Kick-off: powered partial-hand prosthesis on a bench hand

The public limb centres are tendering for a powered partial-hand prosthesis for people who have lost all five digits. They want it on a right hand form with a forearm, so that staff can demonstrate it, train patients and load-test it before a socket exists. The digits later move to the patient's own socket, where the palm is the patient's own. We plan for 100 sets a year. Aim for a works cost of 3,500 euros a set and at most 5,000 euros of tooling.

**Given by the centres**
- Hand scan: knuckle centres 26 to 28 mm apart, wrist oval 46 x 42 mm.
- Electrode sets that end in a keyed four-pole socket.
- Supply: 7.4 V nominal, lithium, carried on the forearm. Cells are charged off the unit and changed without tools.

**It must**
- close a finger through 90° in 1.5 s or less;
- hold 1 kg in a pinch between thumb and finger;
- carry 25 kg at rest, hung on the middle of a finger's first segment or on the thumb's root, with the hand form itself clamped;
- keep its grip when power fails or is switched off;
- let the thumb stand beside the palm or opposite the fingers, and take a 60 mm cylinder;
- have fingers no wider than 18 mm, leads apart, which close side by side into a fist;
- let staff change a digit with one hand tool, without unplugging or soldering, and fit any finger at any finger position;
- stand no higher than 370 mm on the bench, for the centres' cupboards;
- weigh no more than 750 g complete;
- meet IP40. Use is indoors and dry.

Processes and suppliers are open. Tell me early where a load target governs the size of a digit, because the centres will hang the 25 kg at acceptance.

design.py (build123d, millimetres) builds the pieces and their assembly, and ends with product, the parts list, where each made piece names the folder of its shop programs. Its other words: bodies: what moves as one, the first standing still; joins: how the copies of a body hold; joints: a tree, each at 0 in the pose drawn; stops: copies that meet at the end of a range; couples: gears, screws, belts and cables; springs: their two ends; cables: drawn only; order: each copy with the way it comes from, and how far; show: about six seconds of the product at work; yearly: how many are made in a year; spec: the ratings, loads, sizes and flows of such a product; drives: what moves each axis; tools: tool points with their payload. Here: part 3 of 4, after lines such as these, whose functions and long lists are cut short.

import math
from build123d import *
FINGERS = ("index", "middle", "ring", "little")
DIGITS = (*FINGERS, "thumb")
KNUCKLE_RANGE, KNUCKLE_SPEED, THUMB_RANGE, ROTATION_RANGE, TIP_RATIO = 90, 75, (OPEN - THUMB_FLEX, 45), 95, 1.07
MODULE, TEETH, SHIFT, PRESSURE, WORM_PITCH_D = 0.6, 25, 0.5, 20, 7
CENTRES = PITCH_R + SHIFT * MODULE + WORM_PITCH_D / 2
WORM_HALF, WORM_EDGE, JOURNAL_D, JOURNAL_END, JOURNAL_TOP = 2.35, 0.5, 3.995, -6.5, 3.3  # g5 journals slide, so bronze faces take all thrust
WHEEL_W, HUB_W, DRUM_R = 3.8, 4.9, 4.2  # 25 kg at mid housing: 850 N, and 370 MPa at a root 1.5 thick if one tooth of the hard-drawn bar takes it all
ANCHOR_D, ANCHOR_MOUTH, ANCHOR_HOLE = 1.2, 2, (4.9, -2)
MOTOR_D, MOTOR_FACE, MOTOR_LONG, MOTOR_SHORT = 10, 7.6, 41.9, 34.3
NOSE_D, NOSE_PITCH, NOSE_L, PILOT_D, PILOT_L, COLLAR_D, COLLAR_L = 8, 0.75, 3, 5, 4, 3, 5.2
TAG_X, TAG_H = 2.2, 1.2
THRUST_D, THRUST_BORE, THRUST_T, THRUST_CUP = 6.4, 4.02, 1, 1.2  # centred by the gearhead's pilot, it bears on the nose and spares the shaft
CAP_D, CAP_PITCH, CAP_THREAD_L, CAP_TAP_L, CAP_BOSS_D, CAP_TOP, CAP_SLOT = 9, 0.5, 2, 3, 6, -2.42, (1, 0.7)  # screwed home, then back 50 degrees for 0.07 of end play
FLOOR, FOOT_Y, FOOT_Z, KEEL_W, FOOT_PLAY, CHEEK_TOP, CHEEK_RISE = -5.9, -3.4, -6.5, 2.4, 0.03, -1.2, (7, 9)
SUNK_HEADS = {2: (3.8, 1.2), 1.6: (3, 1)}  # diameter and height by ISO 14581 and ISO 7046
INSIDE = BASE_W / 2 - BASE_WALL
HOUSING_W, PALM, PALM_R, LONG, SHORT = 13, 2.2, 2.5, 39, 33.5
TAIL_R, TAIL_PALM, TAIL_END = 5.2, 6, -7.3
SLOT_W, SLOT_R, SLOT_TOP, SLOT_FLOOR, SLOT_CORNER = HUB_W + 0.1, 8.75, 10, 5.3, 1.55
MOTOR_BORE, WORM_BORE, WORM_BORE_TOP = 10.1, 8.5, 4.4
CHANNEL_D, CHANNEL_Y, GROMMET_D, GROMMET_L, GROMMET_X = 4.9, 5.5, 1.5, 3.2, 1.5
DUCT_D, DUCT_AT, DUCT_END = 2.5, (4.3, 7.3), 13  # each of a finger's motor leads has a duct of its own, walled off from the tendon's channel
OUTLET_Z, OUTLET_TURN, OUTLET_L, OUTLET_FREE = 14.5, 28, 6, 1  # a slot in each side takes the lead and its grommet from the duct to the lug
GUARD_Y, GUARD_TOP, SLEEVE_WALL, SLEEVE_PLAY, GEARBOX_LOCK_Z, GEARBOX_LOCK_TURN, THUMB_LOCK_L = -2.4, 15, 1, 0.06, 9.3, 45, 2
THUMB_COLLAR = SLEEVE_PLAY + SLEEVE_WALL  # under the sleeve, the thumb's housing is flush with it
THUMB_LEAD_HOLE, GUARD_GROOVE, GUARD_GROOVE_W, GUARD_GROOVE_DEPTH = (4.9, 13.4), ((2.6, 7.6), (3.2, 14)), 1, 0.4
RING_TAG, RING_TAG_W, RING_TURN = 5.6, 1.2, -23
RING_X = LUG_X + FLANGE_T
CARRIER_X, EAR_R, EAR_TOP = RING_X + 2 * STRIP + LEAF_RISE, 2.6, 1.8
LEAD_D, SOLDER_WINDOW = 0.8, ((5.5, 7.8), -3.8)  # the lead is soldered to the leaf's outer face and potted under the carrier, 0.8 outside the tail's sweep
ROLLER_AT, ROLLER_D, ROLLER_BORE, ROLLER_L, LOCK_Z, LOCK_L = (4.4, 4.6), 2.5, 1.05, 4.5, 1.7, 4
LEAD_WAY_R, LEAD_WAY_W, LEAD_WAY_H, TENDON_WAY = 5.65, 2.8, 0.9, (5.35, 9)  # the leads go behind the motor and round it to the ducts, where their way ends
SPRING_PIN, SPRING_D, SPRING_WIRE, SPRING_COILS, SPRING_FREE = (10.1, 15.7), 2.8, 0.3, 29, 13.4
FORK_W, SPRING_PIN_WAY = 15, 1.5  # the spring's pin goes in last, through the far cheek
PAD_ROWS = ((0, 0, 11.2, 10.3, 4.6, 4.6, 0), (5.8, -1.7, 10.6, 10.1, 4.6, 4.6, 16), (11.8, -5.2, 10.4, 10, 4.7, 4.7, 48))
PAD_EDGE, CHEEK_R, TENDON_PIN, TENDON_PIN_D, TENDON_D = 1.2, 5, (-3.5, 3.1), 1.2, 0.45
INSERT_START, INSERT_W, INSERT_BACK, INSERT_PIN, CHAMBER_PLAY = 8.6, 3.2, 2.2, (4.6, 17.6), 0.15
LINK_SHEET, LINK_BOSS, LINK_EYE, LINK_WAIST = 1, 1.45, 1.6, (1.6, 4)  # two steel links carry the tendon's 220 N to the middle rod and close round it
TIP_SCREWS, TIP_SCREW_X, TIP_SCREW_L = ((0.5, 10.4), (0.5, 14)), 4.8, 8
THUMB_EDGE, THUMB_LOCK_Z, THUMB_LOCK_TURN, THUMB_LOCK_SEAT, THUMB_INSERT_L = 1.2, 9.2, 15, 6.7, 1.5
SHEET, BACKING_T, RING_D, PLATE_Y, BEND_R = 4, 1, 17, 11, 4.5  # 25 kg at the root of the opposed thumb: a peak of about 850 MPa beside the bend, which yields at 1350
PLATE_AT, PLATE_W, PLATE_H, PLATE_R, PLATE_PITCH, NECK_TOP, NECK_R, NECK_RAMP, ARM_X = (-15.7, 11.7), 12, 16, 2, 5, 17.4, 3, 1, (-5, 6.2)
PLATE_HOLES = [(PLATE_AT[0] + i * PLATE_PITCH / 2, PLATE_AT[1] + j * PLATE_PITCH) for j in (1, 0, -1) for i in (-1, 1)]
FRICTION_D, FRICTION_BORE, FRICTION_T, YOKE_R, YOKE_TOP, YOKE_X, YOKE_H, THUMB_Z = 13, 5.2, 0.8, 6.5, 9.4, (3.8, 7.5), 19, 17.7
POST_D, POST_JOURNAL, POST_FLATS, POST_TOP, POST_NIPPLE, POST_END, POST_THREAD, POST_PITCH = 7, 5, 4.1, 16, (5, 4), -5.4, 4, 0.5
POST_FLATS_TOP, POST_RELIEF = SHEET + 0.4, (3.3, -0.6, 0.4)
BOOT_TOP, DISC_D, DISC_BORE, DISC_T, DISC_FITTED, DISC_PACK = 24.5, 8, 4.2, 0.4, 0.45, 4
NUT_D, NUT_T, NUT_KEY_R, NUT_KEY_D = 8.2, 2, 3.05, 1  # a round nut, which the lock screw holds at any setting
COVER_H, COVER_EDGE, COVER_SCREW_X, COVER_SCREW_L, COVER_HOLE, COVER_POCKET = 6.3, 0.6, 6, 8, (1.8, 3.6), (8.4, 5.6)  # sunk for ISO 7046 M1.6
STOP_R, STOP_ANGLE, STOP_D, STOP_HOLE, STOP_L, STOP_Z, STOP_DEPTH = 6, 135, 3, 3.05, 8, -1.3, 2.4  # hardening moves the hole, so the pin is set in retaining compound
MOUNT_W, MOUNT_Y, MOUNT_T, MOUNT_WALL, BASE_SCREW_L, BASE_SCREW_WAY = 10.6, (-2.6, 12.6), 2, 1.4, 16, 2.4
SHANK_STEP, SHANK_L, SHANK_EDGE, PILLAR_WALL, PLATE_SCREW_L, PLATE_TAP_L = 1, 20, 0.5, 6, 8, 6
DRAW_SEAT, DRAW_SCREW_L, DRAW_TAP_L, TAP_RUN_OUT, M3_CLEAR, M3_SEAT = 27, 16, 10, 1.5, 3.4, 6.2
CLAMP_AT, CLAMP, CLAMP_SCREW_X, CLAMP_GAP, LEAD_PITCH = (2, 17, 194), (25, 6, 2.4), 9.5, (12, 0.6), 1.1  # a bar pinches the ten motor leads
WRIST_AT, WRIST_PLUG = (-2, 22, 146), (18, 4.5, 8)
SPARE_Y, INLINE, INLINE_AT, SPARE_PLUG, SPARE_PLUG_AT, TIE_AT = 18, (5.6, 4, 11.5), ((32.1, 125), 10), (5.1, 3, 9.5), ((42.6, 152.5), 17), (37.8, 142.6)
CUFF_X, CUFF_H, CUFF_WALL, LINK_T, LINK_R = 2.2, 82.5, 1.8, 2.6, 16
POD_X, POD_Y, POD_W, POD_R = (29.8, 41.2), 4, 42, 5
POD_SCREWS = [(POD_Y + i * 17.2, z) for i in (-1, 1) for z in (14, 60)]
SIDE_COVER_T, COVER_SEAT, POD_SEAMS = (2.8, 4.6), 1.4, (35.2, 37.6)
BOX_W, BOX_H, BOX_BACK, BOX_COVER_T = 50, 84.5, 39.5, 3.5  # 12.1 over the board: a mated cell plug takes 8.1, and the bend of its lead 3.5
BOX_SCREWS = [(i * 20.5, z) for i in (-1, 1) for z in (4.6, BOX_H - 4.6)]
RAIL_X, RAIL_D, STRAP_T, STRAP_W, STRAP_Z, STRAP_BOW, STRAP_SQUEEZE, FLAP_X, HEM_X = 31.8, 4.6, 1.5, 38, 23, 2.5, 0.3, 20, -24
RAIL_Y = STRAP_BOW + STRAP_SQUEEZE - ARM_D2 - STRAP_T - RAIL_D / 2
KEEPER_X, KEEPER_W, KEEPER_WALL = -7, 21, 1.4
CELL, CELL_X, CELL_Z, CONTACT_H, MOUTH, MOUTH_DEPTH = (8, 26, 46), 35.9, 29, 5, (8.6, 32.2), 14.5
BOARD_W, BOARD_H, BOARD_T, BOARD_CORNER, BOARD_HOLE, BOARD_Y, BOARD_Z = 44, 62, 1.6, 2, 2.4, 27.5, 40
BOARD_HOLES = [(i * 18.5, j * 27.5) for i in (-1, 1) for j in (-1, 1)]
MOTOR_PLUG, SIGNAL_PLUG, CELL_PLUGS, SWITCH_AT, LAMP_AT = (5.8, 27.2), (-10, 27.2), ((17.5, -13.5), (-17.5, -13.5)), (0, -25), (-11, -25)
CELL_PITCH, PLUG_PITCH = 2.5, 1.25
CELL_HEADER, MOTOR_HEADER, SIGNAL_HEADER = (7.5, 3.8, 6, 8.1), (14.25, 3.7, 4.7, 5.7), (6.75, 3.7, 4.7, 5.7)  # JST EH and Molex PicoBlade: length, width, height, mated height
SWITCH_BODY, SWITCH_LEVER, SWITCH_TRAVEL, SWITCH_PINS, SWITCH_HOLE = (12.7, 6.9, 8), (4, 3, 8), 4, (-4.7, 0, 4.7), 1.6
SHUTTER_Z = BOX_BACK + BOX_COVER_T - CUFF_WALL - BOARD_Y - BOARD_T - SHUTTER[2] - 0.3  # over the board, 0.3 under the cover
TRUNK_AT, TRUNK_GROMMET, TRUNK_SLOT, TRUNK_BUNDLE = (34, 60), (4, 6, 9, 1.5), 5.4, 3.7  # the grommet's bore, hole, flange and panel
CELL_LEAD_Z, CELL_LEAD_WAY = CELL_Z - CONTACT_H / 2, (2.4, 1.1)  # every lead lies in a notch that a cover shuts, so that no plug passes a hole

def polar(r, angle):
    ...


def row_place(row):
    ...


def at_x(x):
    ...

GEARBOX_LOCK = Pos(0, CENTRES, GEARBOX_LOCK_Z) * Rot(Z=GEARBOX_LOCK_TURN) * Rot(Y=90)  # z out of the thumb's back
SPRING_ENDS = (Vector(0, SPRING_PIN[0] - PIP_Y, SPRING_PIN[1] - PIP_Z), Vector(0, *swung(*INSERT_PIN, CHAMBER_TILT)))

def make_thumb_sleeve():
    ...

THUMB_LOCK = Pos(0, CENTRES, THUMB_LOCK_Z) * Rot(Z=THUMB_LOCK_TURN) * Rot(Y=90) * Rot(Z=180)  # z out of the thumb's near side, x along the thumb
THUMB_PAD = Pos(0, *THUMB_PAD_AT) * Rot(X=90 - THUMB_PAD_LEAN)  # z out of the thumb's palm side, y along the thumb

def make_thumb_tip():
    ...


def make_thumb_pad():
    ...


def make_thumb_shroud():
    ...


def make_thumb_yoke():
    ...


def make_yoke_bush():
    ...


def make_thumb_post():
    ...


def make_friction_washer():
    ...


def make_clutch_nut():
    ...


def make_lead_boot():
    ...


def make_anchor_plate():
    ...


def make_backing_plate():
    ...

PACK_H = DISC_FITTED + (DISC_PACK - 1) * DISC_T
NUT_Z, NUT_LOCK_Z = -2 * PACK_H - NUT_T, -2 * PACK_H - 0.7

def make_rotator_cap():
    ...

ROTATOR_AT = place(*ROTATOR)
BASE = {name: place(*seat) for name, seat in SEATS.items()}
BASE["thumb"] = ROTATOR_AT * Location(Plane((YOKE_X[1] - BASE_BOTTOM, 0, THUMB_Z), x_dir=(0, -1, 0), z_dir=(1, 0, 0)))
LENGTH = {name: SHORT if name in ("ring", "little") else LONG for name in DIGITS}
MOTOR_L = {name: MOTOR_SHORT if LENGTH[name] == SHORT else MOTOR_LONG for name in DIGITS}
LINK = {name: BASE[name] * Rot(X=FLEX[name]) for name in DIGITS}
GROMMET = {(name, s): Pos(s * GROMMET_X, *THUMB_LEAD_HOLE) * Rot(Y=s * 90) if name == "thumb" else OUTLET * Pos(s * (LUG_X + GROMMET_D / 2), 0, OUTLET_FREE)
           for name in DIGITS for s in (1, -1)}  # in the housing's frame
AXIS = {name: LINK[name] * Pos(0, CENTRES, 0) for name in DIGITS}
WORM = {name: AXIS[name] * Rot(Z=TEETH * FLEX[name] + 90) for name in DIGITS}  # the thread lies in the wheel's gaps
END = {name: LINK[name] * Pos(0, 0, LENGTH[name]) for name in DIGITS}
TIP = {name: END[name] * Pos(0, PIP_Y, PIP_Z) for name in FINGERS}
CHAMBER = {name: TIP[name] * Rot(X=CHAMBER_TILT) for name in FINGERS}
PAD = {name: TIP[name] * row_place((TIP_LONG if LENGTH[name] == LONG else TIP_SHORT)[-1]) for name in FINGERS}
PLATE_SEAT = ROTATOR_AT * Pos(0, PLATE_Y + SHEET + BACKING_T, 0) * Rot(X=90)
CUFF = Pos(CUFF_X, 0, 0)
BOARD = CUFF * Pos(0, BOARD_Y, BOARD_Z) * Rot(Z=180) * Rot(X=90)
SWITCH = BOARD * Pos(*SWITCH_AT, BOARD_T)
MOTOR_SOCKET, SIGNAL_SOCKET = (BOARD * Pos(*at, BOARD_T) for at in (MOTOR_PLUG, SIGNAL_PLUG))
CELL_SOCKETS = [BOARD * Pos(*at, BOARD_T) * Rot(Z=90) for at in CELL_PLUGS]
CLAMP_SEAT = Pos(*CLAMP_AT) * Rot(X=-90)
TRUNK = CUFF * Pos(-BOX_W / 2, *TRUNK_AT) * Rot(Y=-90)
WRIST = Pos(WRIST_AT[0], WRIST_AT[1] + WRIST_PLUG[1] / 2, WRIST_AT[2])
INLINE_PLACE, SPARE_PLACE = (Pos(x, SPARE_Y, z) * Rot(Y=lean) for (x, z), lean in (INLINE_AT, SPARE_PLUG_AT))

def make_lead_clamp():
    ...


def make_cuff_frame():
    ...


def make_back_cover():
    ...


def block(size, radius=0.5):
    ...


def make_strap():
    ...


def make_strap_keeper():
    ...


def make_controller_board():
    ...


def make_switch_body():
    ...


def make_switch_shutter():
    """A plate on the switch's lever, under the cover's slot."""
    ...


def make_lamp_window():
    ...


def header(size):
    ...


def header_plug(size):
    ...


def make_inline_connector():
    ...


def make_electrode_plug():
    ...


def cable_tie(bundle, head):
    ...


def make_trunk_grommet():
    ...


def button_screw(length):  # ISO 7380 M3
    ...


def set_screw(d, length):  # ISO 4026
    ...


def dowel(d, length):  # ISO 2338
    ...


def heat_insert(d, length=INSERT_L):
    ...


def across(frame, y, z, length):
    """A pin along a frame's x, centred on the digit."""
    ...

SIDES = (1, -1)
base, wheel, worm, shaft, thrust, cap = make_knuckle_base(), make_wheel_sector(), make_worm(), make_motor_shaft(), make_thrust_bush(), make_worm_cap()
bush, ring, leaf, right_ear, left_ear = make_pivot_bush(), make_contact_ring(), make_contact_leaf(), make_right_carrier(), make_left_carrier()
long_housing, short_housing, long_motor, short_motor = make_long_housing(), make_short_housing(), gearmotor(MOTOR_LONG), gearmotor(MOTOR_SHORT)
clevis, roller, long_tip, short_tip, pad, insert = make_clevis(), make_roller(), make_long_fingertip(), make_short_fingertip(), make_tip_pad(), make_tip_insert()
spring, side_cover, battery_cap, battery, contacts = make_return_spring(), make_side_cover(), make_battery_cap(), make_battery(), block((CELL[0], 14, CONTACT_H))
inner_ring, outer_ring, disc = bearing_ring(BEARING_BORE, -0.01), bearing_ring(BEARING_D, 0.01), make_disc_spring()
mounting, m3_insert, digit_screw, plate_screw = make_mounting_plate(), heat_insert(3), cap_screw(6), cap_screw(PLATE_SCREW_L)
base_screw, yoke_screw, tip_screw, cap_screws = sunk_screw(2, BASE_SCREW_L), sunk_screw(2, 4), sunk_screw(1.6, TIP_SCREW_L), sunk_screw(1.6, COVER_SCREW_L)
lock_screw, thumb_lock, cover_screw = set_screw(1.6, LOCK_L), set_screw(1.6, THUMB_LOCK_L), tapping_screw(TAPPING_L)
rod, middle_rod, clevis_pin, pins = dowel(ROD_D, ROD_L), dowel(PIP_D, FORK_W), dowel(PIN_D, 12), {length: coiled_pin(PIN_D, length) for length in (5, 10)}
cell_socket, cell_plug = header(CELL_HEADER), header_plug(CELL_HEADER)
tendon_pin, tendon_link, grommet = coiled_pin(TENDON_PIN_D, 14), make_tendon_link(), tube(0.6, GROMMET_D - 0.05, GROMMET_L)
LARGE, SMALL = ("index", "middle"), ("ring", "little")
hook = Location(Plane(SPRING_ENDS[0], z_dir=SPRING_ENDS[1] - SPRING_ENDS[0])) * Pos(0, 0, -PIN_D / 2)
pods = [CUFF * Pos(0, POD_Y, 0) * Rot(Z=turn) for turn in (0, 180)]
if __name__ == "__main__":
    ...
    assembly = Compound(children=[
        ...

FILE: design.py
        *[LINK[n] * Rot(X=RING_TURN) * Location(Plane((s * RING_X, 0, 0), x_dir=(0, s, 0), z_dir=(s, 0, 0))) * ring for n in DIGITS for s in SIDES],  # Contact ring
        *[LINK[n] * GROMMET[n, s] * grommet for n in DIGITS for s in SIDES],  # Lead grommet
        *[AXIS[n] * Pos(0, 0, MOTOR_FACE) * long_motor for n in (*LARGE, "thumb")],  # Long gearmotor
        *[AXIS[n] * Pos(0, 0, MOTOR_FACE) * short_motor for n in SMALL],  # Short gearmotor
        *[WORM[n] * Pos(0, 0, MOTOR_FACE) * shaft for n in (*LARGE, "thumb")],  # Long motor shaft
        *[WORM[n] * Pos(0, 0, MOTOR_FACE) * shaft for n in SMALL],  # Short motor shaft
        *[AXIS[n] * Pos(0, 0, MOTOR_FACE - NOSE_L - THRUST_CUP) * thrust for n in DIGITS],  # Thrust bush
        *[WORM[n] * worm for n in DIGITS],  # Worm
        *[AXIS[n] * cap for n in DIGITS],  # Worm cap
        *[AXIS[n] * Pos(0, 0, JOURNAL_END) * outer_ring for n in DIGITS],  # Bearing outer ring
        *[AXIS[n] * Pos(0, 0, JOURNAL_END) * inner_ring for n in DIGITS],  # Bearing inner ring
        *[END[n] * clevis for n in FINGERS],  # Clevis
        *[across(END[n], *ROLLER_AT, ROLLER_L) * roller for n in FINGERS],  # Roller
        *[across(END[n], *ROLLER_AT, 12) * clevis_pin for n in DIGITS],  # Clevis pin
        *[END[n] * Pos(0, CENTRES - MOTOR_D / 2 - LOCK_L, LOCK_Z) * Rot(X=90) * lock_screw for n in FINGERS],  # Motor lock screw
        *[across(END[n], *SPRING_PIN, 10) * pins[10] for n in FINGERS],  # Spring pin
        *[TIP[n] * hook * spring for n in FINGERS],  # Return spring
        *[TIP[n] * long_tip for n in LARGE],  # Long fingertip
        *[TIP[n] * short_tip for n in SMALL],  # Short fingertip
        *[PAD[n] * pad for n in FINGERS],  # Tip pad
        *[CHAMBER[n] * insert for n in FINGERS],  # Tip insert
        *[TIP[n] * Location(at_x(x)) * tendon_link for n in FINGERS for x in (INSERT_W / 2, -INSERT_W / 2 - LINK_SHEET)],  # Tendon link
        *[across(CHAMBER[n], *INSERT_PIN, 5) * pins[5] for n in FINGERS],  # Insert pin
        *[CHAMBER[n] * Pos(TIP_SCREW_X, y, z) * Rot(Y=90) * tip_screw for n in FINGERS for y, z in TIP_SCREWS],  # Tip screw
        *[across(TIP[n], 0, 0, FORK_W) * middle_rod for n in FINGERS],  # Middle rod
        *[across(TIP[n], *TENDON_PIN, 14) * tendon_pin for n in FINGERS],  # Tendon pin
        LINK["thumb"] * Pos(0, 0, GUARD_TOP) * make_thumb_sleeve(),  # Thumb sleeve-1
        END["thumb"] * make_thumb_tip(),  # Thumb tip-1
        END["thumb"] * THUMB_PAD * make_thumb_pad(),  # Thumb pad-1

        END["thumb"] * THUMB_LOCK * Pos(0, 0, THUMB_LOCK_SEAT) * heat_insert(1.6, THUMB_INSERT_L),  # Thumb insert-1
        *[at * Pos(0, 0, MOTOR_D / 2 + THUMB_LOCK_L) * thumb_lock for at in (END["thumb"] * THUMB_LOCK, LINK["thumb"] * GEARBOX_LOCK)],  # Thumb lock screw
        BASE["thumb"] * make_thumb_shroud(),  # Thumb shroud-1
        ROTATOR_AT * make_thumb_yoke(),  # Thumb yoke-1
        ROTATOR_AT * Pos(0, 0, YOKE_TOP) * make_yoke_bush(),  # Yoke bush-1
        ROTATOR_AT * make_thumb_post(),  # Thumb post-1
        ROTATOR_AT * make_lead_boot(),  # Lead boot-1
        ROTATOR_AT * Pos(0, 0, SHEET) * make_friction_washer(),  # Friction washer-1
        ROTATOR_AT * make_anchor_plate(),  # Anchor plate-1
        ROTATOR_AT * Pos(*polar(STOP_R, STOP_ANGLE), STOP_Z) * dowel(STOP_D, STOP_L),  # Stop pin-1
        *[ROTATOR_AT * Pos(0, 0, -PACK_H) * Rot(X=turn) * Pos(0, 0, k * DISC_T) * disc for turn in (0, 180) for k in range(DISC_PACK)],  # Disc spring
        ROTATOR_AT * Pos(0, 0, NUT_Z) * make_clutch_nut(),  # Clutch nut-1
        ROTATOR_AT * make_rotator_cap(),  # Rotator cap-1
        *[ROTATOR_AT * Pos(s * COVER_SCREW_X, 0, -COVER_H) * Rot(X=180) * cap_screws for s in SIDES],  # Cap screw
        ROTATOR_AT * Pos(0, -NUT_D / 2 - 4, NUT_LOCK_Z) * Rot(X=90) * set_screw(2, 4),  # Nut lock screw-1
        PLATE_SEAT * make_backing_plate(),  # Backing plate-1
        PLATE_SEAT * Pos(*PLATE_AT, -DRAW_SEAT) * Rot(X=180) * button_screw(DRAW_SCREW_L),  # Draw screw-1
        *[PLATE_SEAT * Pos(x, z, SHEET + BACKING_T) * plate_screw for x, z in PLATE_HOLES],  # Plate screw
        CUFF * make_cuff_frame(),  # Cuff frame-1
        *[pod * Pos(POD_X[1], 0, 0) * side_cover for pod in pods],  # Side cover
        CUFF * Pos(0, BOX_BACK, 0) * make_back_cover(),  # Back cover-1
        CUFF * Pos(-LAMP_AT[0], BOX_BACK + BOX_COVER_T - CUFF_WALL, BOARD_Z + LAMP_AT[1]) * Rot(X=90) * make_lamp_window(),  # Lamp window-1
        *[pod * Pos(POD_X[1] + COVER_SEAT, y - POD_Y, z) * Rot(Y=90) * cover_screw for pod in pods for y, z in POD_SCREWS],  # Cover screw
        *[CUFF * Pos(x, BOX_BACK + COVER_SEAT, z) * Rot(X=-90) * cover_screw for x, z in BOX_SCREWS],  # Cover screw
        *[pod * Pos(CELL_X, 0, CELL_Z - CONTACT_H) * contacts for pod in pods],  # Battery contacts
        *[pod * Pos(CELL_X, 0, CELL_Z) * battery for pod in pods],  # Battery
        *[pod * Pos(CELL_X, 0, CUFF_H) * battery_cap for pod in pods],  # Battery cap
        BOARD * make_controller_board(),  # Controller board-1
        *[BOARD * Pos(x, y, BOARD_T) * cover_screw for x, y in BOARD_HOLES],  # Board screw
        SWITCH * make_switch_body(),  # Power switch-1
        SWITCH * Pos(-SWITCH_TRAVEL / 2, 0, SWITCH_BODY[2] - 0.95) * block((*SWITCH_LEVER[:2], SWITCH_LEVER[2] + 0.95), 0.2),  # Switch lever-1
        SWITCH * Pos(-SWITCH_TRAVEL / 2, 0, SHUTTER_Z) * make_switch_shutter(),  # Switch shutter-1
        *[at * cell_socket for at in CELL_SOCKETS],  # Cell socket
        *[at * cell_plug for at in CELL_SOCKETS],  # Cell plug
        MOTOR_SOCKET * header(MOTOR_HEADER),  # Motor socket-1
        MOTOR_SOCKET * header_plug(MOTOR_HEADER),  # Motor plug-1
        SIGNAL_SOCKET * header(SIGNAL_HEADER),  # Signal socket-1
        SIGNAL_SOCKET * header_plug(SIGNAL_HEADER),  # Signal plug-1
        CLAMP_SEAT * make_lead_clamp(),  # Lead clamp-1
        *[CLAMP_SEAT * Pos(s * CLAMP_SCREW_X, 0, CLAMP[2]) * cover_screw for s in SIDES],  # Clamp screw
        WRIST * block(WRIST_PLUG),  # Wrist socket-1
        WRIST * Pos(0, 0, -WRIST_PLUG[2]) * block(WRIST_PLUG),  # Wrist plug-1
        INLINE_PLACE * make_inline_connector(),  # Inline connector-1
        SPARE_PLACE * make_electrode_plug(),  # Electrode plug-1
        Pos(TIE_AT[0], SPARE_Y, TIE_AT[1]) * cable_tie(4.2, (-1.6, -2.6)),  # Cable tie-1
        TRUNK * make_trunk_grommet(),  # Trunk grommet-1
        TRUNK * Pos(0, 0, -2 * TRUNK_GROMMET[3] - 1.9) * cable_tie(TRUNK_BUNDLE, (-3.4, 0.2)),  # Relief tie-1
        CUFF * Pos(0, 0, STRAP_Z) * make_strap(),  # Strap-1
        CUFF * Pos(KEEPER_X, RAIL_Y - RAIL_D / 2 - STRAP_T / 2, STRAP_Z + STRAP_W / 2) * make_strap_keeper(),  # Strap keeper-1
    ])


def made(name, material, finish, **more):
    return {name: {"folder": name.lower().replace(" ", "_"), "material": material, "finish": finish, **more}}


def bought(name, what, **more):
    return {name: {"bought": what, **more}}


def thread(male, d, pitch, start, end, at=(0, 0)):
    return {"male": male, "d": d, "pitch": pitch, "from": [*at, start], "to": [*at, end]}


def spot(frame, x=0, y=0, z=0):
    return [round(v, 3) for v in (frame * Pos(x, y, z)).position]


def way(frame, x=0, y=0, z=0):
    return [round(v, 5) for v in (frame * Pos(x, y, z)).position - frame.position]


ALLOY, NYLON, BRONZE, SATIN, BLACK = "aluminium 7075-T6", "PA12", "phosphor bronze", "anodised aluminium", "black plastic"
RUBBER, STAINLESS = "rubber NBR", "stainless steel"
HOUSING_THREADS = [thread(False, NOSE_D, NOSE_PITCH, WORM_BORE_TOP, MOTOR_FACE, (0, CENTRES)), thread(False, CAP_D, CAP_PITCH, TAIL_END, TAIL_END + CAP_TAP_L, (0, CENTRES))]
LOCK_THREAD = {"male": False, "d": 1.6, "pitch": 0.35, "from": spot(GEARBOX_LOCK, z=HOUSING_W / 2 + THUMB_COLLAR), "to": spot(GEARBOX_LOCK, z=MOTOR_BORE / 2)}
NOSE_THREAD = [thread(True, NOSE_D, NOSE_PITCH, 0, -NOSE_L)]
LONG_UNIT = "DC gear motor 10 mm, 4.5 V, 1.5 W, planetary gearbox 64:1 for 0.1 N m continuous and 0.15 N m intermittent, 41.9 long"
SHORT_UNIT = "DC gear motor 10 mm, short can, 4.5 V, 0.75 W, planetary gearbox 64:1 for 0.1 N m continuous and 0.15 N m intermittent, 34.3 long"
SLIDE_SWITCH, WRIST_UNIT = "power slide switch for a circuit board, one pole, 3 A", "keyed inline connector, 14 poles, 2 A each"
BEARING = "stainless ball bearing S674ZZ, 4 x 7 x 2, shielded and greased"
HEADERS = {"Cell": ("keyed board connector JST EH, 2 poles, 3 A", 0.15), "Motor": ("keyed board connector Molex PicoBlade, 10 poles, 1 A each", 0.2),
           "Signal": ("keyed board connector Molex PicoBlade, 4 poles", 0.1)}
PIECES = {
    **made("Forearm", "PETG", BLACK), **made("Hand form", "PETG", BLACK),
    **made("Knuckle base", ALLOY, SATIN),
    **made("Right carrier", NYLON, BLACK, set=True), **made("Left carrier", NYLON, BLACK, set=True),
    **made("Contact leaf", BRONZE, "gold", flexible=True), **made("Contact ring", BRONZE, "gold"),
    **made("Wheel sector", BRONZE, "bronze"),
    **made("Long housing", "aluminium 6061-T6", SATIN, threads=HOUSING_THREADS),
    **made("Short housing", "aluminium 6061-T6", SATIN, threads=HOUSING_THREADS),
    **made("Thumb housing", "aluminium 6061-T6", SATIN, threads=[*HOUSING_THREADS, LOCK_THREAD]),
    **made("Pivot bush", "phenolic laminate", BLACK), **made("Thrust bush", BRONZE, "bronze"),
    **made("Worm", "stainless steel 420", "steel"),
    **made("Worm cap", BRONZE, "bronze", threads=[thread(True, CAP_D, CAP_PITCH, TAIL_END, TAIL_END + CAP_THREAD_L)]),
    **made("Clevis", NYLON, BLACK), **made("Roller", ALLOY, SATIN),
    **made("Return spring", "stainless steel 304", "stainless steel"),
    **made("Long fingertip", NYLON, BLACK), **made("Short fingertip", NYLON, BLACK), **made("Tip pad", RUBBER, "black rubber"), **made("Tip insert", NYLON, BLACK),
    **made("Tendon link", "stainless spring steel 301", "blackened steel"),
    **made("Thumb sleeve", "aluminium 6061-T6", SATIN), **made("Thumb shroud", NYLON, BLACK), **made("Thumb tip", NYLON, BLACK), **made("Thumb pad", RUBBER, "black rubber"),
    **made("Thumb yoke", "stainless steel 17-4 PH", "stainless steel"), **made("Yoke bush", BRONZE, "bronze"),
    **made("Thumb post", "stainless steel 17-4 PH", "stainless steel", threads=[thread(True, POST_THREAD, POST_PITCH, POST_END, POST_RELIEF[1])]),
    **made("Friction washer", "phenolic laminate", BLACK), **made("Clutch nut", BRONZE, "bronze", threads=[thread(False, POST_THREAD, POST_PITCH, 0, NUT_T)]),
    **made("Anchor plate", "stainless steel 420", "stainless steel"), **made("Backing plate", ALLOY, SATIN),
    **made("Rotator cap", "acetal (POM)", BLACK),
    **made("Cuff frame", NYLON, "#26272a plastic"), **made("Side cover", NYLON, "#666d7b paint"), **made("Back cover", NYLON, "#666d7b paint"),
    **made("Battery cap", NYLON, "#2c2d30 plastic"), **made("Strap keeper", NYLON, BLACK), **made("Controller board", "FR4", "green"),
    **made("Lead clamp", NYLON, BLACK), **made("Mounting plate", "stainless steel 304", STAINLESS),
    **made("Switch shutter", NYLON, BLACK), **made("Lamp window", "PETG", "#d8e4ea plastic"),
    **bought("Forearm insert", "INSERT M3x4"), **bought("Forearm screw", "ISO7380 M3x8", finish="blackened steel"),
    **bought("Draw screw", f"ISO7380 M3x{DRAW_SCREW_L}", finish="blackened steel"),
    **{name: {"bought": f"countersunk screw ISO 14581 M2x{length}", "material": STAINLESS, "finish": STAINLESS, "grams": grams,
              "threads": [thread(True, 2, 0.4, -SUNK_HEADS[2][1], -length)]} for name, length, grams in (("Base screw", BASE_SCREW_L, 0.35), ("Yoke screw", 4, 0.13))},
    **bought("Digit screw", "ISO4762 M2x6", finish="zinc steel"),  # class 12.9: 25 kg on the digit shear it with 590 N
    **bought("Plate screw", f"ISO4762 M2x{PLATE_SCREW_L}", finish="blackened steel"),  # class 12.9: 25 kg on the thumb shear a corner screw with 450 N
    **bought("Tip screw", "thread-forming countersunk screw DIN 7500 M, M1.6x8", material="stainless steel", finish="stainless steel", grams=0.13,
             threads=[thread(True, 1.6, -0.35, -SUNK_HEADS[1.6][1], -TIP_SCREW_L)]),
    **bought("Cap screw", "countersunk screw ISO 7046 M1.6x8", material="stainless steel", finish="stainless steel", grams=0.13,
             threads=[thread(True, 1.6, 0.35, -SUNK_HEADS[1.6][1], -COVER_SCREW_L)]),
    **bought("Motor lock screw", "plain set screw M1.6x4, which forms its thread in nylon", material="stainless steel", finish="stainless steel", grams=0.05,
             threads=[thread(True, 1.6, -0.35, 0, -LOCK_L)]),
    **bought("Thumb lock screw", "ISO4026 M1.6x2", finish="stainless steel"), **bought("Thumb insert", "INSERT M1.6x1.5"),
    **bought("Nut lock screw", "ISO4026 M2x4", finish="stainless steel"),
    **bought("Cover screw", "TAPPING 2.2x6.5", finish="blackened steel"), **bought("Board screw", "TAPPING 2.2x6.5"),
    **bought("Clamp screw", "TAPPING 2.2x6.5", finish="blackened steel"),
    **bought("Knuckle rod", "hardened stainless dowel pin 3 m6 x 10, ISO 8734 C1", material="stainless steel 420", finish=STAINLESS, grams=0.55),
    **bought("Middle rod", "stainless dowel pin 2 m6 x 15", material=STAINLESS, finish=STAINLESS, grams=0.37), **bought("Clevis pin", "ISO2338 1x12", finish=STAINLESS),
    **{name: {"bought": f"coiled spring pin ISO 8750 1 x {length}", "material": "stainless steel", "finish": "stainless steel", "grams": round(0.0043 * length, 3)}
       for name, length in (("Spring pin", 10), ("Insert pin", 5))},
    **bought("Tendon pin", "coiled spring pin ISO 8750 1.2 x 14", material="stainless steel", finish="stainless steel", grams=0.09),
    **bought("Stop pin", "hardened stainless dowel pin 3 m6 x 8, ISO 8734 C1", material="stainless steel 420", finish=STAINLESS, grams=0.44),
    **bought("Disc spring", "disc spring DIN 2093 A, 8 x 4.2 x 0.4, 210 N", material="spring steel 51CrV4", finish="dark grey", grams=0.11, flexible=True),
    **bought("Long gearmotor", LONG_UNIT, material="steel", finish="blackened steel", grams=17.3, threads=NOSE_THREAD),
    **bought("Long motor shaft", LONG_UNIT, material="steel", finish="steel", grams=0.4),
    **bought("Short gearmotor", SHORT_UNIT, material="steel", finish="blackened steel", grams=14.3, threads=NOSE_THREAD),
    **bought("Short motor shaft", SHORT_UNIT, material="steel", finish="steel", grams=0.4),
    **bought("Bearing outer ring", BEARING, material="stainless steel 440C", finish="steel", grams=0.2),
    **bought("Bearing inner ring", BEARING, material="stainless steel 440C", finish="steel", grams=0.1),
    **bought("Lead boot", "adhesive-lined heat-shrink end cap 7 x 8.5", material="rubber", finish="black rubber", grams=0.25),
    **bought("Lead grommet", "rubber sleeve grommet 1.5 x 0.6 x 3.2", material="rubber", finish="black rubber", grams=0.01),
    **bought("Trunk grommet", "rubber grommet for a 6 mm hole, 6 x 4, 1.5 mm panel", material="rubber", finish="black rubber", grams=0.22, flexible=True),
    **bought("Battery", "lithium polymer battery pack 3.7 V, 800 mAh, with protection and thermistor", material="lithium polymer", finish=BLACK, grams=19),
    **bought("Battery contacts", "spring contact battery connector, 2 poles, 3 A", material="PBT", finish=BLACK, grams=0.8),
    **bought("Strap", "hook-and-loop webbing strap 38 x 1.5", material="fabric", finish="black fabric", grams=7),
    **bought("Power switch", SLIDE_SWITCH, material="zinc steel", finish="zinc steel", grams=1.54),
    **bought("Switch lever", SLIDE_SWITCH, material="pom", finish=BLACK, grams=0.3),
    **bought("Wrist socket", WRIST_UNIT, material="PBT", finish=BLACK, grams=1), **bought("Wrist plug", WRIST_UNIT, material="PBT", finish=BLACK, grams=1),
    **{f"{name} {half}": {"bought": unit, "material": "PA66", "finish": "white plastic", "grams": grams} for name, (unit, grams) in HEADERS.items() for half in ("socket", "plug")},
    **bought("Inline connector", "inline wire connector, 2 poles, plug and socket", material="PA6", finish="white plastic", grams=0.4),
    **bought("Electrode plug", "electrode plug, 4 poles, keyed", material="PBT", finish=BLACK, grams=0.2),
    **bought("Cable tie", "miniature nylon cable tie, drawn closed", material="nylon", finish=BLACK, grams=0.1),
    **bought("Relief tie", "miniature nylon cable tie, drawn tight on the trunk", material="nylon", finish=BLACK, grams=0.1),
}


def copies(piece, first, last=None):
    return [f"{piece}-{k}" for k in range(first, (last or first) + 1)]


HOUSING = dict(zip(DIGITS, ("Long housing-1", "Long housing-2", "Short housing-1", "Short housing-2", "Thumb housing-1")))
MOTOR = dict(zip(DIGITS, ("Long gearmotor-1", "Long gearmotor-2", "Short gearmotor-1", "Short gearmotor-2", "Long gearmotor-3")))
SHAFT = {name: copy.replace("gearmotor", "motor shaft") for name, copy in MOTOR.items()}
FINGERTIP = {name: HOUSING[name].replace("housing", "fingertip") for name in FINGERS}
BODIES = {"form": ["Hand form-1"], "thumb yoke": ["Thumb yoke-1", "Yoke bush-1", "Thumb shroud-1", *copies("Yoke screw", 1, 4)], "switch": ["Switch lever-1", "Switch shutter-1"]}
JOINS, JOINTS, COUPLES, STOPS, SPRINGS, DRIVES, TOOLS, CABLES, ORDER = ([] for _ in range(9))


def put(what, frame=Location(), direction=None, travel=10):
    step = {"put": [what] if isinstance(what, str) else list(what)}
    return {**step, "from": way(frame, *direction), "travel": travel} if direction else step


def group(name, *steps):
    return {"group": name, "steps": list(steps)}


def cable(d, *runs, finish="black rubber"):
    """A smooth cable through runs of (body, frame, point, point, ...)."""
    stops = [(body, Vector(*spot(frame, *point))) for body, frame, *points in runs for point in points]
    legs = [(b[1] - a[1]).normalized() for a, b in zip(stops, stops[1:])]
    ways = [(a + b).normalized() for a, b in zip([legs[0], *legs], [*legs, legs[-1]])]
    CABLES.append({"d": d, "finish": finish, "through": [[body, [round(v, 2) for v in at], [round(v, 3) for v in to]] for (body, at), to in zip(stops, ways)]})


def fixed(*points):
    return ("form", Location(), *points)


X, Y, Z, NX, NY, NZ = (1, 0, 0), (0, 1, 0), (0, 0, 1), (-1, 0, 0), (0, -1, 0), (0, 0, -1)
JOINTS.append({"name": "thumb rotation", "type": "hinge", "on": "form", "moves": "thumb yoke", "at": spot(ROTATOR_AT), "axis": way(ROTATOR_AT, *NZ),
               "range": [0, ROTATION_RANGE], "holds_by": ["Friction washer-1", "Thumb yoke-1"]})
STOPS += [{"joint": "thumb rotation", "at": end, "between": ["Thumb yoke-1", "Stop pin-1"]} for end in (0, ROTATION_RANGE)]
JOINTS.append({"name": "power", "type": "slide", "on": "form", "moves": "switch", "at": spot(SWITCH, 0, 0, SWITCH_BODY[2] / 2), "axis": way(SWITCH, *X), "range": [0, SWITCH_TRAVEL]})
SEATING = {}

for k, name in enumerate(DIGITS, 1):
    link, root, pair = LINK[name], "thumb yoke" if name == "thumb" else "form", (2 * k - 1, 2 * k)
    bushes, rings, leaves, grommets = (copies(piece, *pair) for piece in ("Pivot bush", "Contact ring", "Contact leaf", "Lead grommet"))
    ears = [f"Right carrier-{k}", f"Left carrier-{k}"]
    BODIES[root] += [f"Knuckle base-{k}", f"Wheel sector-{k}", f"Digit screw-{k}", f"Knuckle rod-{k}", *ears, *leaves]
    BODIES[name] = [HOUSING[name], MOTOR[name], f"Thrust bush-{k}", f"Worm cap-{k}", f"Bearing outer ring-{k}", f"Clevis pin-{k}", *bushes, *rings, *grommets]
    BODIES[f"{name} worm"] = [f"Worm-{k}", SHAFT[name], f"Bearing inner ring-{k}"]
    JOINS += [[f"Knuckle rod-{k}", f"Wheel sector-{k}", "press"], [f"Bearing outer ring-{k}", f"Worm cap-{k}", "press"],
              [f"Worm cap-{k}", HOUSING[name], "glue"], [MOTOR[name], HOUSING[name], "glue"], [f"Digit screw-{k}", f"Wheel sector-{k}", "glue"]]  # removable thread locker
    JOINS.append([f"Clevis pin-{k}", HOUSING[name], "glue"])  # a push fit in the nylon, held by retaining compound in the housing's tongues
    for bush, ring, leaf, ear, grommet in zip(bushes, rings, leaves, ears, grommets):
        JOINS += [[bush, HOUSING[name], "press"], [ring, bush, "glue"], [ear, leaf, "stake"], [ear, f"Knuckle base-{k}", "glue"], [grommet, HOUSING[name], "glue"]]
    swing = THUMB_RANGE if name == "thumb" else (0, KNUCKLE_RANGE)
    JOINTS += [{"name": name, "type": "hinge", "on": root, "moves": name, "at": spot(link), "axis": way(link, *X), "range": list(swing)},
               {"name": f"{name} worm", "type": "hinge", "on": name, "moves": f"{name} worm", "at": spot(AXIS[name]), "axis": way(link, *Z),
                "range": [TEETH * end for end in swing]}]
    STOPS += [{"joint": name, "at": end, "between": [HOUSING[name], f"{piece}-{k}"]} for end, piece in zip(swing, ("Wheel sector", "Knuckle base"))]
    COUPLES.append({"follows": name, "drive": f"{name} worm", "ratio": 1 / TEETH, "between": [f"Wheel sector-{k}", f"Worm-{k}"]})
    # At the worm, 3.35 mN m/A x 64 x 0.73: a long motor gives 0.07 N m at 0.45 A and 0.13 at its bridge's 0.83 A, a short one 0.035 at 0.22 A and 0.094 at 0.61 A.
    # Flanks, thrust faces and pivots are packed with PTFE-filled synthetic grease, NLGI 2: friction 0.1 at most, polished steel on bronze.
    # The 25:1 stage is then 32% efficient and still locks itself. A long digit's knuckle has 0.56 N m rated and 1.05 at peak: 8 N at the open pad, 10.5 N in a pinch.
    # A short digit's has 0.28 and 0.75 N m: 6.5 N at the open pad, 9 N in a pinch. The motors only close the grip; the locked worms carry the load.
    # Running free on 7.4 V, 20000 rpm shut a finger in 1.2 s.
    rated, peak = (0.07, 0.13) if LENGTH[name] == LONG else (0.035, 0.094)
    DRIVES.append({"joint": f"{name} worm", "by": [MOTOR[name], SHAFT[name]], "rated": rated, "peak": peak, "speed": TEETH * KNUCKLE_SPEED})
    steps = [put(HOUSING[name]), put(bushes[0], link, X, 5), put(bushes[1], link, NX, 5), put(rings[0], link, X, 4), put(rings[1], link, NX, 4),
             put(grommets[0], link, X, 6), put(grommets[1], link, NX, 6),
             put([MOTOR[name], SHAFT[name]], link, Z, 50), put(f"Thrust bush-{k}", link, NZ, 13), put(f"Worm-{k}", link, NZ, 12),
             group(f"{name} cap", put(f"Worm cap-{k}"), put([f"Bearing outer ring-{k}", f"Bearing inner ring-{k}"], link, NZ, 4)), put(f"@{name} cap", link, NZ, 7),
             put(f"Wheel sector-{k}", link, NY, 15), put(f"Knuckle rod-{k}", link, X, 13)]
    if name == "thumb":
        BODIES[name] += ["Thumb sleeve-1", "Thumb tip-1", "Thumb pad-1", "Thumb insert-1", *copies("Thumb lock screw", 1, 2)]
        JOINS += [["Thumb sleeve-1", HOUSING[name], "glue"], ["Thumb insert-1", "Thumb tip-1", "press"], ["Thumb pad-1", "Thumb tip-1", "glue"]]
        TOOLS.append({"on": "Thumb pad-1", "at": spot(END[name], 0, -2, 19), "payload_kg": 1})
        steps += [put("Thumb sleeve-1", link, Z, 40),
                  group("thumb tip", put("Thumb tip-1"), put("Thumb insert-1", END[name] * THUMB_LOCK, Z, 4), put("Thumb pad-1", END[name] * THUMB_PAD, Z, 8)),
                  put("@thumb tip", link, Z, 15), put(f"Clevis pin-{k}", link, X, 15),
                  put("Thumb lock screw-1", END[name] * THUMB_LOCK, Z, 5), put("Thumb lock screw-2", link * GEARBOX_LOCK, Z, 4)]
    else:
        tip, screws, links, chamber = FINGERTIP[name], copies("Tip screw", *pair), copies("Tendon link", *pair), CHAMBER[name]
        BODIES[name] += [f"Clevis-{k}", f"Roller-{k}", f"Motor lock screw-{k}", f"Spring pin-{k}", f"Return spring-{k}"]
        BODIES[f"{name} tip"] = [tip, f"Tip pad-{k}", f"Tip insert-{k}", f"Insert pin-{k}", f"Middle rod-{k}", f"Tendon pin-{k}", *screws, *links]
        JOINS += [[f"Spring pin-{k}", f"Clevis-{k}", "press"], *[[f"Insert pin-{k}", blade, "press"] for blade in links],
                  [f"Middle rod-{k}", tip, "press"], [f"Tendon pin-{k}", tip, "press"], [f"Tip pad-{k}", tip, "glue"]]
        JOINS += [[f"Middle rod-{k}", blade, "glue"] for blade in links] + [[f"Tendon pin-{k}", blade, "press"] for blade in links]  # retaining compound in the eyes
        JOINTS.append({"name": f"{name} tip", "type": "hinge", "on": name, "moves": f"{name} tip", "at": spot(TIP[name]), "axis": way(link, *X),
                       "range": [0, round(KNUCKLE_RANGE * TIP_RATIO, 1)]})
        # The drums take in 7 mm of tendon; the ratio is its mean, for the pin's lever runs between 3 and 4.7 mm
        COUPLES.append({"follows": f"{name} tip", "drive": name, "ratio": TIP_RATIO, "cable": True})
        STOPS.append({"joint": f"{name} tip", "at": 0, "between": [tip, f"Clevis-{k}"]})
        SPRINGS.append({"copy": f"Return spring-{k}", "from": [name, spot(TIP[name], *SPRING_ENDS[0])], "to": [f"{name} tip", spot(TIP[name], *SPRING_ENDS[1])]})
        TOOLS.append({"on": f"Tip pad-{k}", "at": spot(PAD[name] * row_place(PAD_ROWS[-1])), "payload_kg": 1})  # rubber at friction 0.7 holds 15 N in a long finger's pinch, 12.5 N in a short one's
        steps += [put(f"Clevis-{k}", link, Z, 15), put(f"Roller-{k}", link, NY, 6), put(f"Clevis pin-{k}", link, X, 14), put(f"Motor lock screw-{k}", link, NY, 6),
                  group(f"{name} tip", put(tip), put(f"Tip pad-{k}", PAD[name], Z, 8),
                        group(f"{name} insert", put(f"Tip insert-{k}"), put(links[0], chamber, X, 3), put(links[1], chamber, NX, 3),
                              put(f"Return spring-{k}", chamber, Y, 6), put(f"Insert pin-{k}", chamber, X, 7)),  # the spring is hooked in the open, on the bench
                        put(f"@{name} insert", chamber, NZ, 24), put(screws, chamber, X, 11)),
                  put(f"@{name} tip", chamber, Z, 16), put(f"Middle rod-{k}", link, X, 16), put(f"Spring pin-{k}", link, NX, 14), put(f"Tendon pin-{k}", link, X, 16)]
    ORDER.append(group(name, *steps))
    base = BASE[name]
    fixings = copies("Yoke screw", 1, 4) if name == "thumb" else copies("Base screw", 4 * k - 3, 4 * k)
    SEATING[name] = [put(f"Knuckle base-{k}", base, Z, 8), put(fixings, base, Z, 12)]
    for s, side, ear, leaf in zip((1, -1), ("right", "left"), ears, leaves):
        ORDER.append(group(f"{name} {side} contact", put(ear), put(leaf, base, (-s, 0, 0), 3)))
        SEATING[name].append({"put": [f"@{name} {side} contact"], "path": [way(base, -s, 0, 0), way(base, 0, 0, 10)]})
    # A digit slides on from behind, so that its rings ride up the leaves' ramps.
    SEATING[name] += [{"put": [f"@{name}"], "path": [way(base, 0, 7.5, 0), way(base, 0, 0, 14)]}, put(f"Digit screw-{k}", base, NY, 10)]

    # The tendon: 450 N Vectran braid, which does not creep, stretched and spliced to length on a jig within 0.1 (2 degrees at the tip), with an eye at each end.
    # Its middle lies in the wheel's hole; the two strands run over the drums, in gaps of 0.6, and behind the roller, and the tendon pin goes through their eyes.
    end, rear, drum, strand = LENGTH[name], MOTOR_FACE + MOTOR_L[name], (WHEEL_W + SLOT_W) / 4, INSERT_W / 2 - 0.3
    for s in (1, -1):
        if name != "thumb":
            cable(TENDON_D, (root, base, (s * drum, *ANCHOR_HOLE)),
                  (name, link, (s * drum, DRUM_R + TENDON_D / 2, 1), (s * 2.1, 4.8, 9), (s * strand, ROLLER_AT[0] + (ROLLER_D + TENDON_D) / 2, end + ROLLER_AT[1])),
                  (f"{name} tip", TIP[name], (s * strand, TENDON_PIN[0] + 0.1, TENDON_PIN[1] - TENDON_PIN_D / 2)), finish="grey fabric")
            way_in = [(s * 1.2, 14.4, rear + 0.6), (s * 0.6, CENTRES + 5, rear + 0.3),
                      *[(s * 0.6, CENTRES + 5.25, z) for z in (rear - 0.8, rear - 2, end + 2.4, end + 0.7)],
                      *[(s * x, CENTRES + y, end + LEAD_WAY_H / 2) for x, y in (polar(5.3, angle) for angle in (62, 36, 10, -16, -32))],
                      (s * 4, 7.6, end - 0.4), *[(s * DUCT_AT[0], DUCT_AT[1], z) for z in (end - 2, end - 4, OUTLET_Z + 4, OUTLET_Z + 1.5)]]
            way_out = [(s * 5.4, 3.9, 8.1)]
        else:
            way_in = [(s * 2.4, 9.4, end + 13.2), (s * 2.5, 6.9, end + 13.3), (s * 2.6, 5.6, end + 11), (s * 2.1, 6, end + 6.5), (s * 1.9, 5.9, end + 1), (s * 1.5, 4.2, end - 6),
                      *[(s * x, THUMB_LEAD_HOLE[0], THUMB_LEAD_HOLE[1] + z) for x, z in ((0.6, 5), (0.5, 1))]]
            way_out = [(s * 5.2, 5.2, 12), (s * 5.2, 5.2, 9), (s * 5.3, 4.4, 6.6), (s * 5.4, 3.1, 5.4)]
        # Motor leads: from the tags down a finger's ducts, or the channel of the thumb, which has no tendon, and out through the grommets to the contact rings.
        tag = polar(RING_TAG - 0.4, 90 + RING_TURN)
        cable(0.5, (name, link, (s * TAG_X, CENTRES, rear + TAG_H), *way_in, *[spot(GROMMET[name, s], z=z) for z in (0, GROMMET_L)], *way_out, (s * 5.4, *tag)))
        if name == "thumb":  # its leads lie in the open, in shrink sleeves from under the metal sleeve to the solder on the rings
            cable(1.3, (name, link, (s * 5.2, 5, GUARD_TOP - 1.3), *way_out))
            cable(1.3, (name, link, way_out[-1], (s * 5.5, *tag)), finish="zinc steel")

JOINS += [[insert, "Forearm-1", "press"] for insert in copies("Forearm insert", 1, 2)]
JOINS.append(["Backing plate-1", "Hand form-1", "glue"])  # epoxy fills the play round its shank
JOINS += [["Switch shutter-1", "Switch lever-1", "glue"], ["Lamp window-1", "Back cover-1", "glue"]]
JOINS += [["Yoke bush-1", "Thumb yoke-1", "press"], ["Stop pin-1", "Anchor plate-1", "glue"], ["Lead boot-1", "Thumb post-1", "glue"],
          ["Thumb shroud-1", "Knuckle base-5", "snap"], ["Wrist socket-1", "Hand form-1", "glue"], ["Power switch-1", "Controller board-1", "solder"],
          ["Trunk grommet-1", "Cuff frame-1", "snap"], ["Strap keeper-1", "Strap-1", "snap"],
          ["Strap-1", "Cuff frame-1", "tie"]]  # looped round the rails and shut by hook and loop
SOCKETS = [["Motor socket-1", "Motor plug-1"], ["Signal socket-1", "Signal plug-1"], ["Cell socket-1", "Cell plug-1"], ["Cell socket-2", "Cell plug-2"]]
JOINS += [[socket, "Controller board-1", "solder"] for socket, _ in SOCKETS]
for k in (1, 2):
    JOINS += [[f"Battery contacts-{k}", "Cuff frame-1", "glue"], [f"Battery-{k}", f"Battery cap-{k}", "glue"], [f"Battery cap-{k}", "Cuff frame-1", "snap"]]

ORDER += [
    group("rotator", put("Anchor plate-1"), put("Stop pin-1", ROTATOR_AT, Z, 6), put("Friction washer-1", ROTATOR_AT, Z, 20),
          group("yoke", put("Thumb yoke-1"), put("Yoke bush-1", ROTATOR_AT, Z, 16)), put("@yoke", ROTATOR_AT, Z, 18), put("Thumb post-1", ROTATOR_AT, Z, 24),
          *[put(f"Disc spring-{k}", ROTATOR_AT, NZ, 7) for k in (*range(DISC_PACK, 0, -1), *range(DISC_PACK + 1, 2 * DISC_PACK + 1))],
          put("Clutch nut-1", ROTATOR_AT, NZ, 6), put("Rotator cap-1", ROTATOR_AT, NZ, 7),
          put(copies("Cap screw", 1, 2), ROTATOR_AT, NZ, 10), put("Nut lock screw-1", ROTATOR_AT, NY, 7), put("Lead boot-1", ROTATOR_AT, Z, 8),
          *SEATING["thumb"], put("Thumb shroud-1", BASE["thumb"], Y, 26)),
    group("cuff", put("Cuff frame-1"), put("Battery contacts-1", CUFF, X, 14), put("Battery contacts-2", CUFF, NX, 14),
          group("board", put("Controller board-1"), put(["Power switch-1", "Switch lever-1"], BOARD, Z, 6), put("Switch shutter-1", BOARD, Z, 6),
                put([socket for socket, _ in SOCKETS], BOARD, Z, 6)),
          put("@board", CUFF, Y, 18), put(copies("Board screw", 1, 4), CUFF, Y, 18), put([plug for _, plug in SOCKETS], BOARD, Z, 12),
          put("Trunk grommet-1", CUFF, Y, 12), {"put": ["Relief tie-1"], "in_place": "tied"},
          group("back cover", put("Back cover-1"), put("Lamp window-1", CUFF, NY, 4)),
          put("@back cover", CUFF, Y, 8), put(copies("Cover screw", 9, 12), CUFF, Y, 10),
          put("Side cover-1", CUFF, X, 5), put(copies("Cover screw", 1, 4), CUFF, X, 10), put("Side cover-2", CUFF, NX, 5), put(copies("Cover screw", 5, 8), CUFF, NX, 10)),
    group("hand", put("Hand form-1"), *[put(f"Mounting plate-{k}", BASE[name], Y, 20) for k, name in enumerate(FINGERS, 1)],
          put("Backing plate-1", PLATE_SEAT, Z, 26), put("Draw screw-1", PLATE_SEAT, NZ, 24), *[step for name in FINGERS for step in SEATING[name]],
          put("@rotator", PLATE_SEAT, Z, 25), put(copies("Plate screw", 1, 6), PLATE_SEAT, Z, 10),
          put(["Wrist socket-1", "Wrist plug-1"], WRIST, Y, 6), put("Lead clamp-1", CLAMP_SEAT, Z, 6), put(copies("Clamp screw", 1, 2), CLAMP_SEAT, Z, 10)),
    *[group(f"battery {k}", put(f"Battery-{k}"), put(f"Battery cap-{k}", CUFF, Z, 6)) for k in (1, 2)],
    put("Forearm-1"), put(copies("Forearm insert", 1, 2), Location(), Y, 8), put("@cuff", CUFF, Y, 55), {"put": ["Strap-1"], "in_place": "threaded"},
    put("Strap keeper-1", CUFF, NY, 6), put("@hand", Location(), Z, 20), put(copies("Forearm screw", 1, 2), Location(), Y, 12),
    put("@battery 1", CUFF, Z, 56), put("@battery 2", CUFF, Z, 56),
    put(["Inline connector-1", "Electrode plug-1"], Location(), X, 15), {"put": ["Cable tie-1"], "in_place": "tied"},
]

# Supply: two 3.7 V, 800 mAh cells in series, 7.4 V, through a 3 A fuse and the power switch, which cuts all drives.
# 7.4 V rail, 2.7 A for half a second with all five stalled: drivers U2 (index, middle), U3 (ring, little) and U4 (thumb). Pulse width trims a full pack to 7.4 V.
# Shunts chop a long motor at 0.83 A and a short one, of 10 ohms, at 0.61 A; the controller then switches it off, and the worm holds the grip.
# The 4.5 V motors are overdriven only in bursts: the one-shot U7 puts all bridges to sleep 2.2 s after a move begins, even if the controller hangs.
# 3.3 V rail from U5, 40 mA: controller U1, radio U6, lamp D1 and the two electrode inputs on J2, each clamped, pulled down and filtered.
# Each motor: J1, two trunk cores, the wrist connector, its pair of leads, two leaves, two rings, its tags. No brakes or encoders: the shunts sense the grip and the stops.
SOCKET_Y, SOCKET_X = WRIST_AT[1] + WRIST_PLUG[1] / 2, (WRIST_AT[0] - WRIST_PLUG[0] / 2, WRIST_AT[0] + WRIST_PLUG[0] / 2)
LEAD_X, LEAD_Z = (CARRIER_X + INSIDE) / 2, FLOOR + LEAD_D / 2
FORWARD = [(LEAD_X, 7.2, -4.4), (LEAD_X, 5.4, LEAD_Z), (LEAD_X, 2, LEAD_Z), (LEAD_X, -1.4, LEAD_Z)]
BY_NOTCH = [*FORWARD, (6.1, -3.8, -6), (6.1, -6.4, -6.3), (7.6, -7.7, -5.9), (9, -5.6, -5.9)]
BY_REAR = [(-LEAD_X, 6.2, -4.4), (-LEAD_X, 8, LEAD_Z), (-LEAD_X, 11, LEAD_Z), (-LEAD_X, 13.7, LEAD_Z), (-5.5, 16.5, -8)]


def clamped(k):
    """Where the k-th motor lead enters and leaves the clamp."""
    x, y, z = CLAMP_AT
    return [(x + (k - 4.5) * LEAD_PITCH, y + CLAMP_GAP[1] / 2, z + s * (CLAMP[1] / 2 + 0.5)) for s in (1, -1)]


WAYS = {  # down the back of the hand, through the clamp and round the loops at the wrist: the lead from the notch, then the one from the rear
    "little": ([(-23, 15, 222), (-11, 16.5, 207), *clamped(1), (-14, 17, 181), (-30, 19.5, 173), (-39, 20, 165.4), (-46.6, 20, 160.2), (-48.6, 20, 156), (-45, 20.5, 153.6),
                (-39, 21, 153.6), (-27.7, 23, 151.6)],
               [(-29, 13, 215), (-13, 16, 205), *clamped(0), (-15, 17.5, 182), (-31, 20.5, 172), (-39.6, 21, 164.8), (-47, 21, 159.6), (-48.4, 21, 155.4), (-45, 21.5, 152.4),
                (-38.3, 22, 150), (-27.7, 24, 149.2)]),
    "ring": ([(-8, 16, 225), (-2, 16.3, 207), *clamped(3), (-8, 18, 180), (-22, 20.5, 170), (-28.6, 21, 166.3), (-34.7, 21, 165), (-36.9, 21, 161.5), (-35.4, 21.5, 158), (-27.7, 23.5, 153.4)],
             [(-15, 15.5, 222), (-5, 16.3, 207), *clamped(2), (-10, 18.5, 180), (-22, 22, 168), (-27, 22.5, 165), (-34.7, 22.5, 162.8), (-39.4, 22.5, 158.4), (-38.6, 23, 154.4),
              (-27.7, 25, 151.2)]),
    "middle": ([(12, 16, 225), (4, 16.3, 207), *clamped(5), (1, 22, 165)], [(3, 16, 225), (1.5, 16.3, 207), *clamped(4), (-1, 22, 165)]),
    "index": ([(31, 9.5, 226), (27, 14, 214), (14, 17, 205), *clamped(9), (18, 18, 181), (38, 18.5, 169), (41, 18.5, 162.5), (37.6, 19, 158.9), (30.8, 20.5, 157.1)],
              [(24, 15.5, 225), (12, 17, 207), *clamped(8), (17, 19, 180), (37, 20, 169), (41.6, 20, 161), (38.7, 20.5, 156.7), (31.2, 22, 155.4)]),
}
ENDS = {"little": [(SOCKET_X[0], SOCKET_Y - 1, 149.5), (SOCKET_X[0], SOCKET_Y, 147.5)], "ring": [(SOCKET_X[0], SOCKET_Y, 152.5), (SOCKET_X[0], SOCKET_Y + 1.2, 150.5)],
        "middle": [(x, SOCKET_Y, WRIST_AT[2] + WRIST_PLUG[2]) for x in (0, -2)], "index": [(SOCKET_X[1], SOCKET_Y, z) for z in (152, 150)]}
for name in FINGERS:
    cable(LEAD_D, ("form", BASE[name], *BY_NOTCH, (8.9, 3, -6), (8.2, 14.6, -8)), fixed(*WAYS[name][0], ENDS[name][0]))
    cable(LEAD_D, ("form", BASE[name], *BY_REAR), fixed(*WAYS[name][1], ENDS[name][1]))
OVER_WALL = [*[(-x, y, z) for x, y, z in FORWARD], (-5.9, -2.8, -4.6), (-5.9, -2.9, -2.2), (-6, -4.9, -1.5), (-6, -7, -2.1), (-5, -7.4, -6.5), (-0.5, -7, -10.5)]
for k, way_out in ((6, [*BY_NOTCH[:-2], (4.6, -7.4, -8), (0.5, -7, -10.5)]), (7, OVER_WALL)):  # the thumb's leads leave its base by the notch and over the front wall
    x = (k - 6) * LEAD_PITCH
    cable(LEAD_D, ("thumb yoke", BASE["thumb"], *way_out),
          fixed((36 + x / 2, -18.5, 219.5), (34.5 + x, -11, 222), (36 + x, -2, 220), (35.5 + x, 9, 215), (24 + x, 14.5, 208), (10 + x, 16, 203), *clamped(k), (4 + x, 22, 165),
                (3 + x, SOCKET_Y, WRIST_AT[2] + WRIST_PLUG[2])))
cable(2.6, ("thumb yoke", BASE["thumb"], (0, -7, -10)), fixed((36.3, -18.5, 219.5), (35, -11, 222)))  # one sleeve takes both across to the hand

# Shrink sleeves over the splices in these leads
for a, b in (((-38.3, 22, 150), (-27.7, 24, 149.2)), ((-38, 21.2, 153.4), (-27.7, 23, 151.6)), ((-35.4, 21.5, 158), (-27.7, 23.5, 153.4)),
             ((37.6, 19, 158.9), (30.8, 20.5, 157.1)), ((38.7, 20.5, 156.7), (31.2, 22, 155.4)), ((-35.9, 25, 134.7), (-27, 25, 140.4)), ((-33.3, 26, 132.9), (-26.5, 26, 138.4))):
    cable(1.8, fixed(a, b))

# The trunk, from the wrist plug to the board: ten motor cores and four electrode cores of 28 AWG, in three flat rows that close into a round bundle at the grommet
TRUNK_ROWS = ((5, [(-27, 140.4), (-35.9, 134.7), (-40.4, 127), (-41.3, 117)]), (5, [(-26.8, 139.4), (-35, 133.7), (-38.9, 126.5), (-40.1, 116)]),
              (4, [(-26.5, 138.4), (-33.3, 132.9), (-37.6, 125), (-39, 114)]))
CORES = [(row, (k - (count - 1) / 2) * LEAD_D, bow) for row, (count, bow) in enumerate(TRUNK_ROWS) for k in range(count)]
POLES = [(socket, (k - (count - 1) / 2) * PLUG_PITCH) for socket, count in ((MOTOR_SOCKET, 10), (SIGNAL_SOCKET, 4)) for k in range(count)]
BUNDLE = [polar(1.4, 36 * k) for k in range(10)] + [polar(0.6, 90 * k + 18) for k in range(4)]
for n, ((row, dy, bow), (socket, pole), (u, v)) in enumerate(zip(CORES, POLES, BUNDLE)):
    y, z, dx, deep = TRUNK_AT[0] + u, TRUNK_AT[1] + v, (n // 7 - 0.5) * LEAD_D, (n % 7 - 3) * LEAD_D
    cable(LEAD_D, fixed((SOCKET_X[0], SOCKET_Y + dy, 144 - 1.6 * row), *[(x, SOCKET_Y + 1 + dy, height) for x, height in bow],
                        (dx - 39.3, 27.5 + deep, 107), (dx - 35.9, 30 + deep, 96.6), (dx - 33.6, 32 + deep, 87), (v - 31.5, y, z + 10), (-25.5, y, z), (-16, y, z)),
          ("form", socket, (pole, -5, 8 + u / 2), (pole, -1, 8.2), (pole, 0, MOTOR_HEADER[3])))

# The electrode leads, coiled and tied beside the wrist: supply, ground and the opening signal in one, the closing signal in its screen in the other
cable(1.3, fixed((SOCKET_X[1], SOCKET_Y, 143), (20, 23, 151), (28.5, 20.5, 156), (32.5, 19, 152.5), (38.2, SPARE_Y + 0.6, 142.6), (42.7, 17, 136.5), (44, 16, 130.8), (40.5, 15, 123.3),
                 (33.9, 14.6, 120.7), (27.2, 15, 122.9), (25, 15.5, 127.7), (27.6, 16, 133.4), (34, 17, 138.6), (37.6, SPARE_Y - 0.6, 142.6), (40.6, SPARE_Y, 147.5), spot(SPARE_PLACE)))
cable(0.9, fixed((SOCKET_X[1], SOCKET_Y, 141), (21, 24, 150.5), (30.5, 21, 156), (35, 19.5, 152), (39, SPARE_Y, 142.6), (41.8, SPARE_Y, 130), (39.6, SPARE_Y, 119.4),
                 (35.2, SPARE_Y, 116.3), (31.9, SPARE_Y, 120.2), spot(INLINE_PLACE)))
cable(0.9, fixed(spot(INLINE_PLACE, 0, 0, INLINE[2]), (36.6, SPARE_Y + 0.4, 142.6), (39.6, SPARE_Y, 147.5), spot(SPARE_PLACE, -0.6)))

# Both cores of each cell's lead, from its contacts through the notches of pod and cover, and over into the top of its plug
for s, socket in zip((-1, 1), CELL_SOCKETS):
    for side, finish in ((1, "red rubber"), (-1, "black rubber")):
        x, y, z = POD_X[1] - CELL_LEAD_WAY[1] / 2, BOX_BACK + CELL_LEAD_WAY[1] / 2, CELL_LEAD_Z + side * CELL_LEAD_WAY[0] / 4
        way_over = [(CELL_X, POD_Y + 7), (x - 1, POD_Y + 15), (x, POD_Y + 19), (x, POD_Y + 22), (37, 33), (30, y - 1), (BOX_W / 2 + 1, y), (BOX_W / 2 - 3, y)]
        cable(1, ("form", CUFF, *[(s * u, v, z) for u, v in way_over]), ("form", socket, (side * CELL_PITCH / 2, s, CELL_HEADER[3] + 2.2), (side * CELL_PITCH / 2, 0, CELL_HEADER[3])), finish=finish)


def grip(seconds, rotation, **knuckles):
    return {"move": {"thumb rotation": rotation, **{f"{name} worm": TEETH * knuckles.get(name, 0) for name in DIGITS}}, "seconds": seconds}
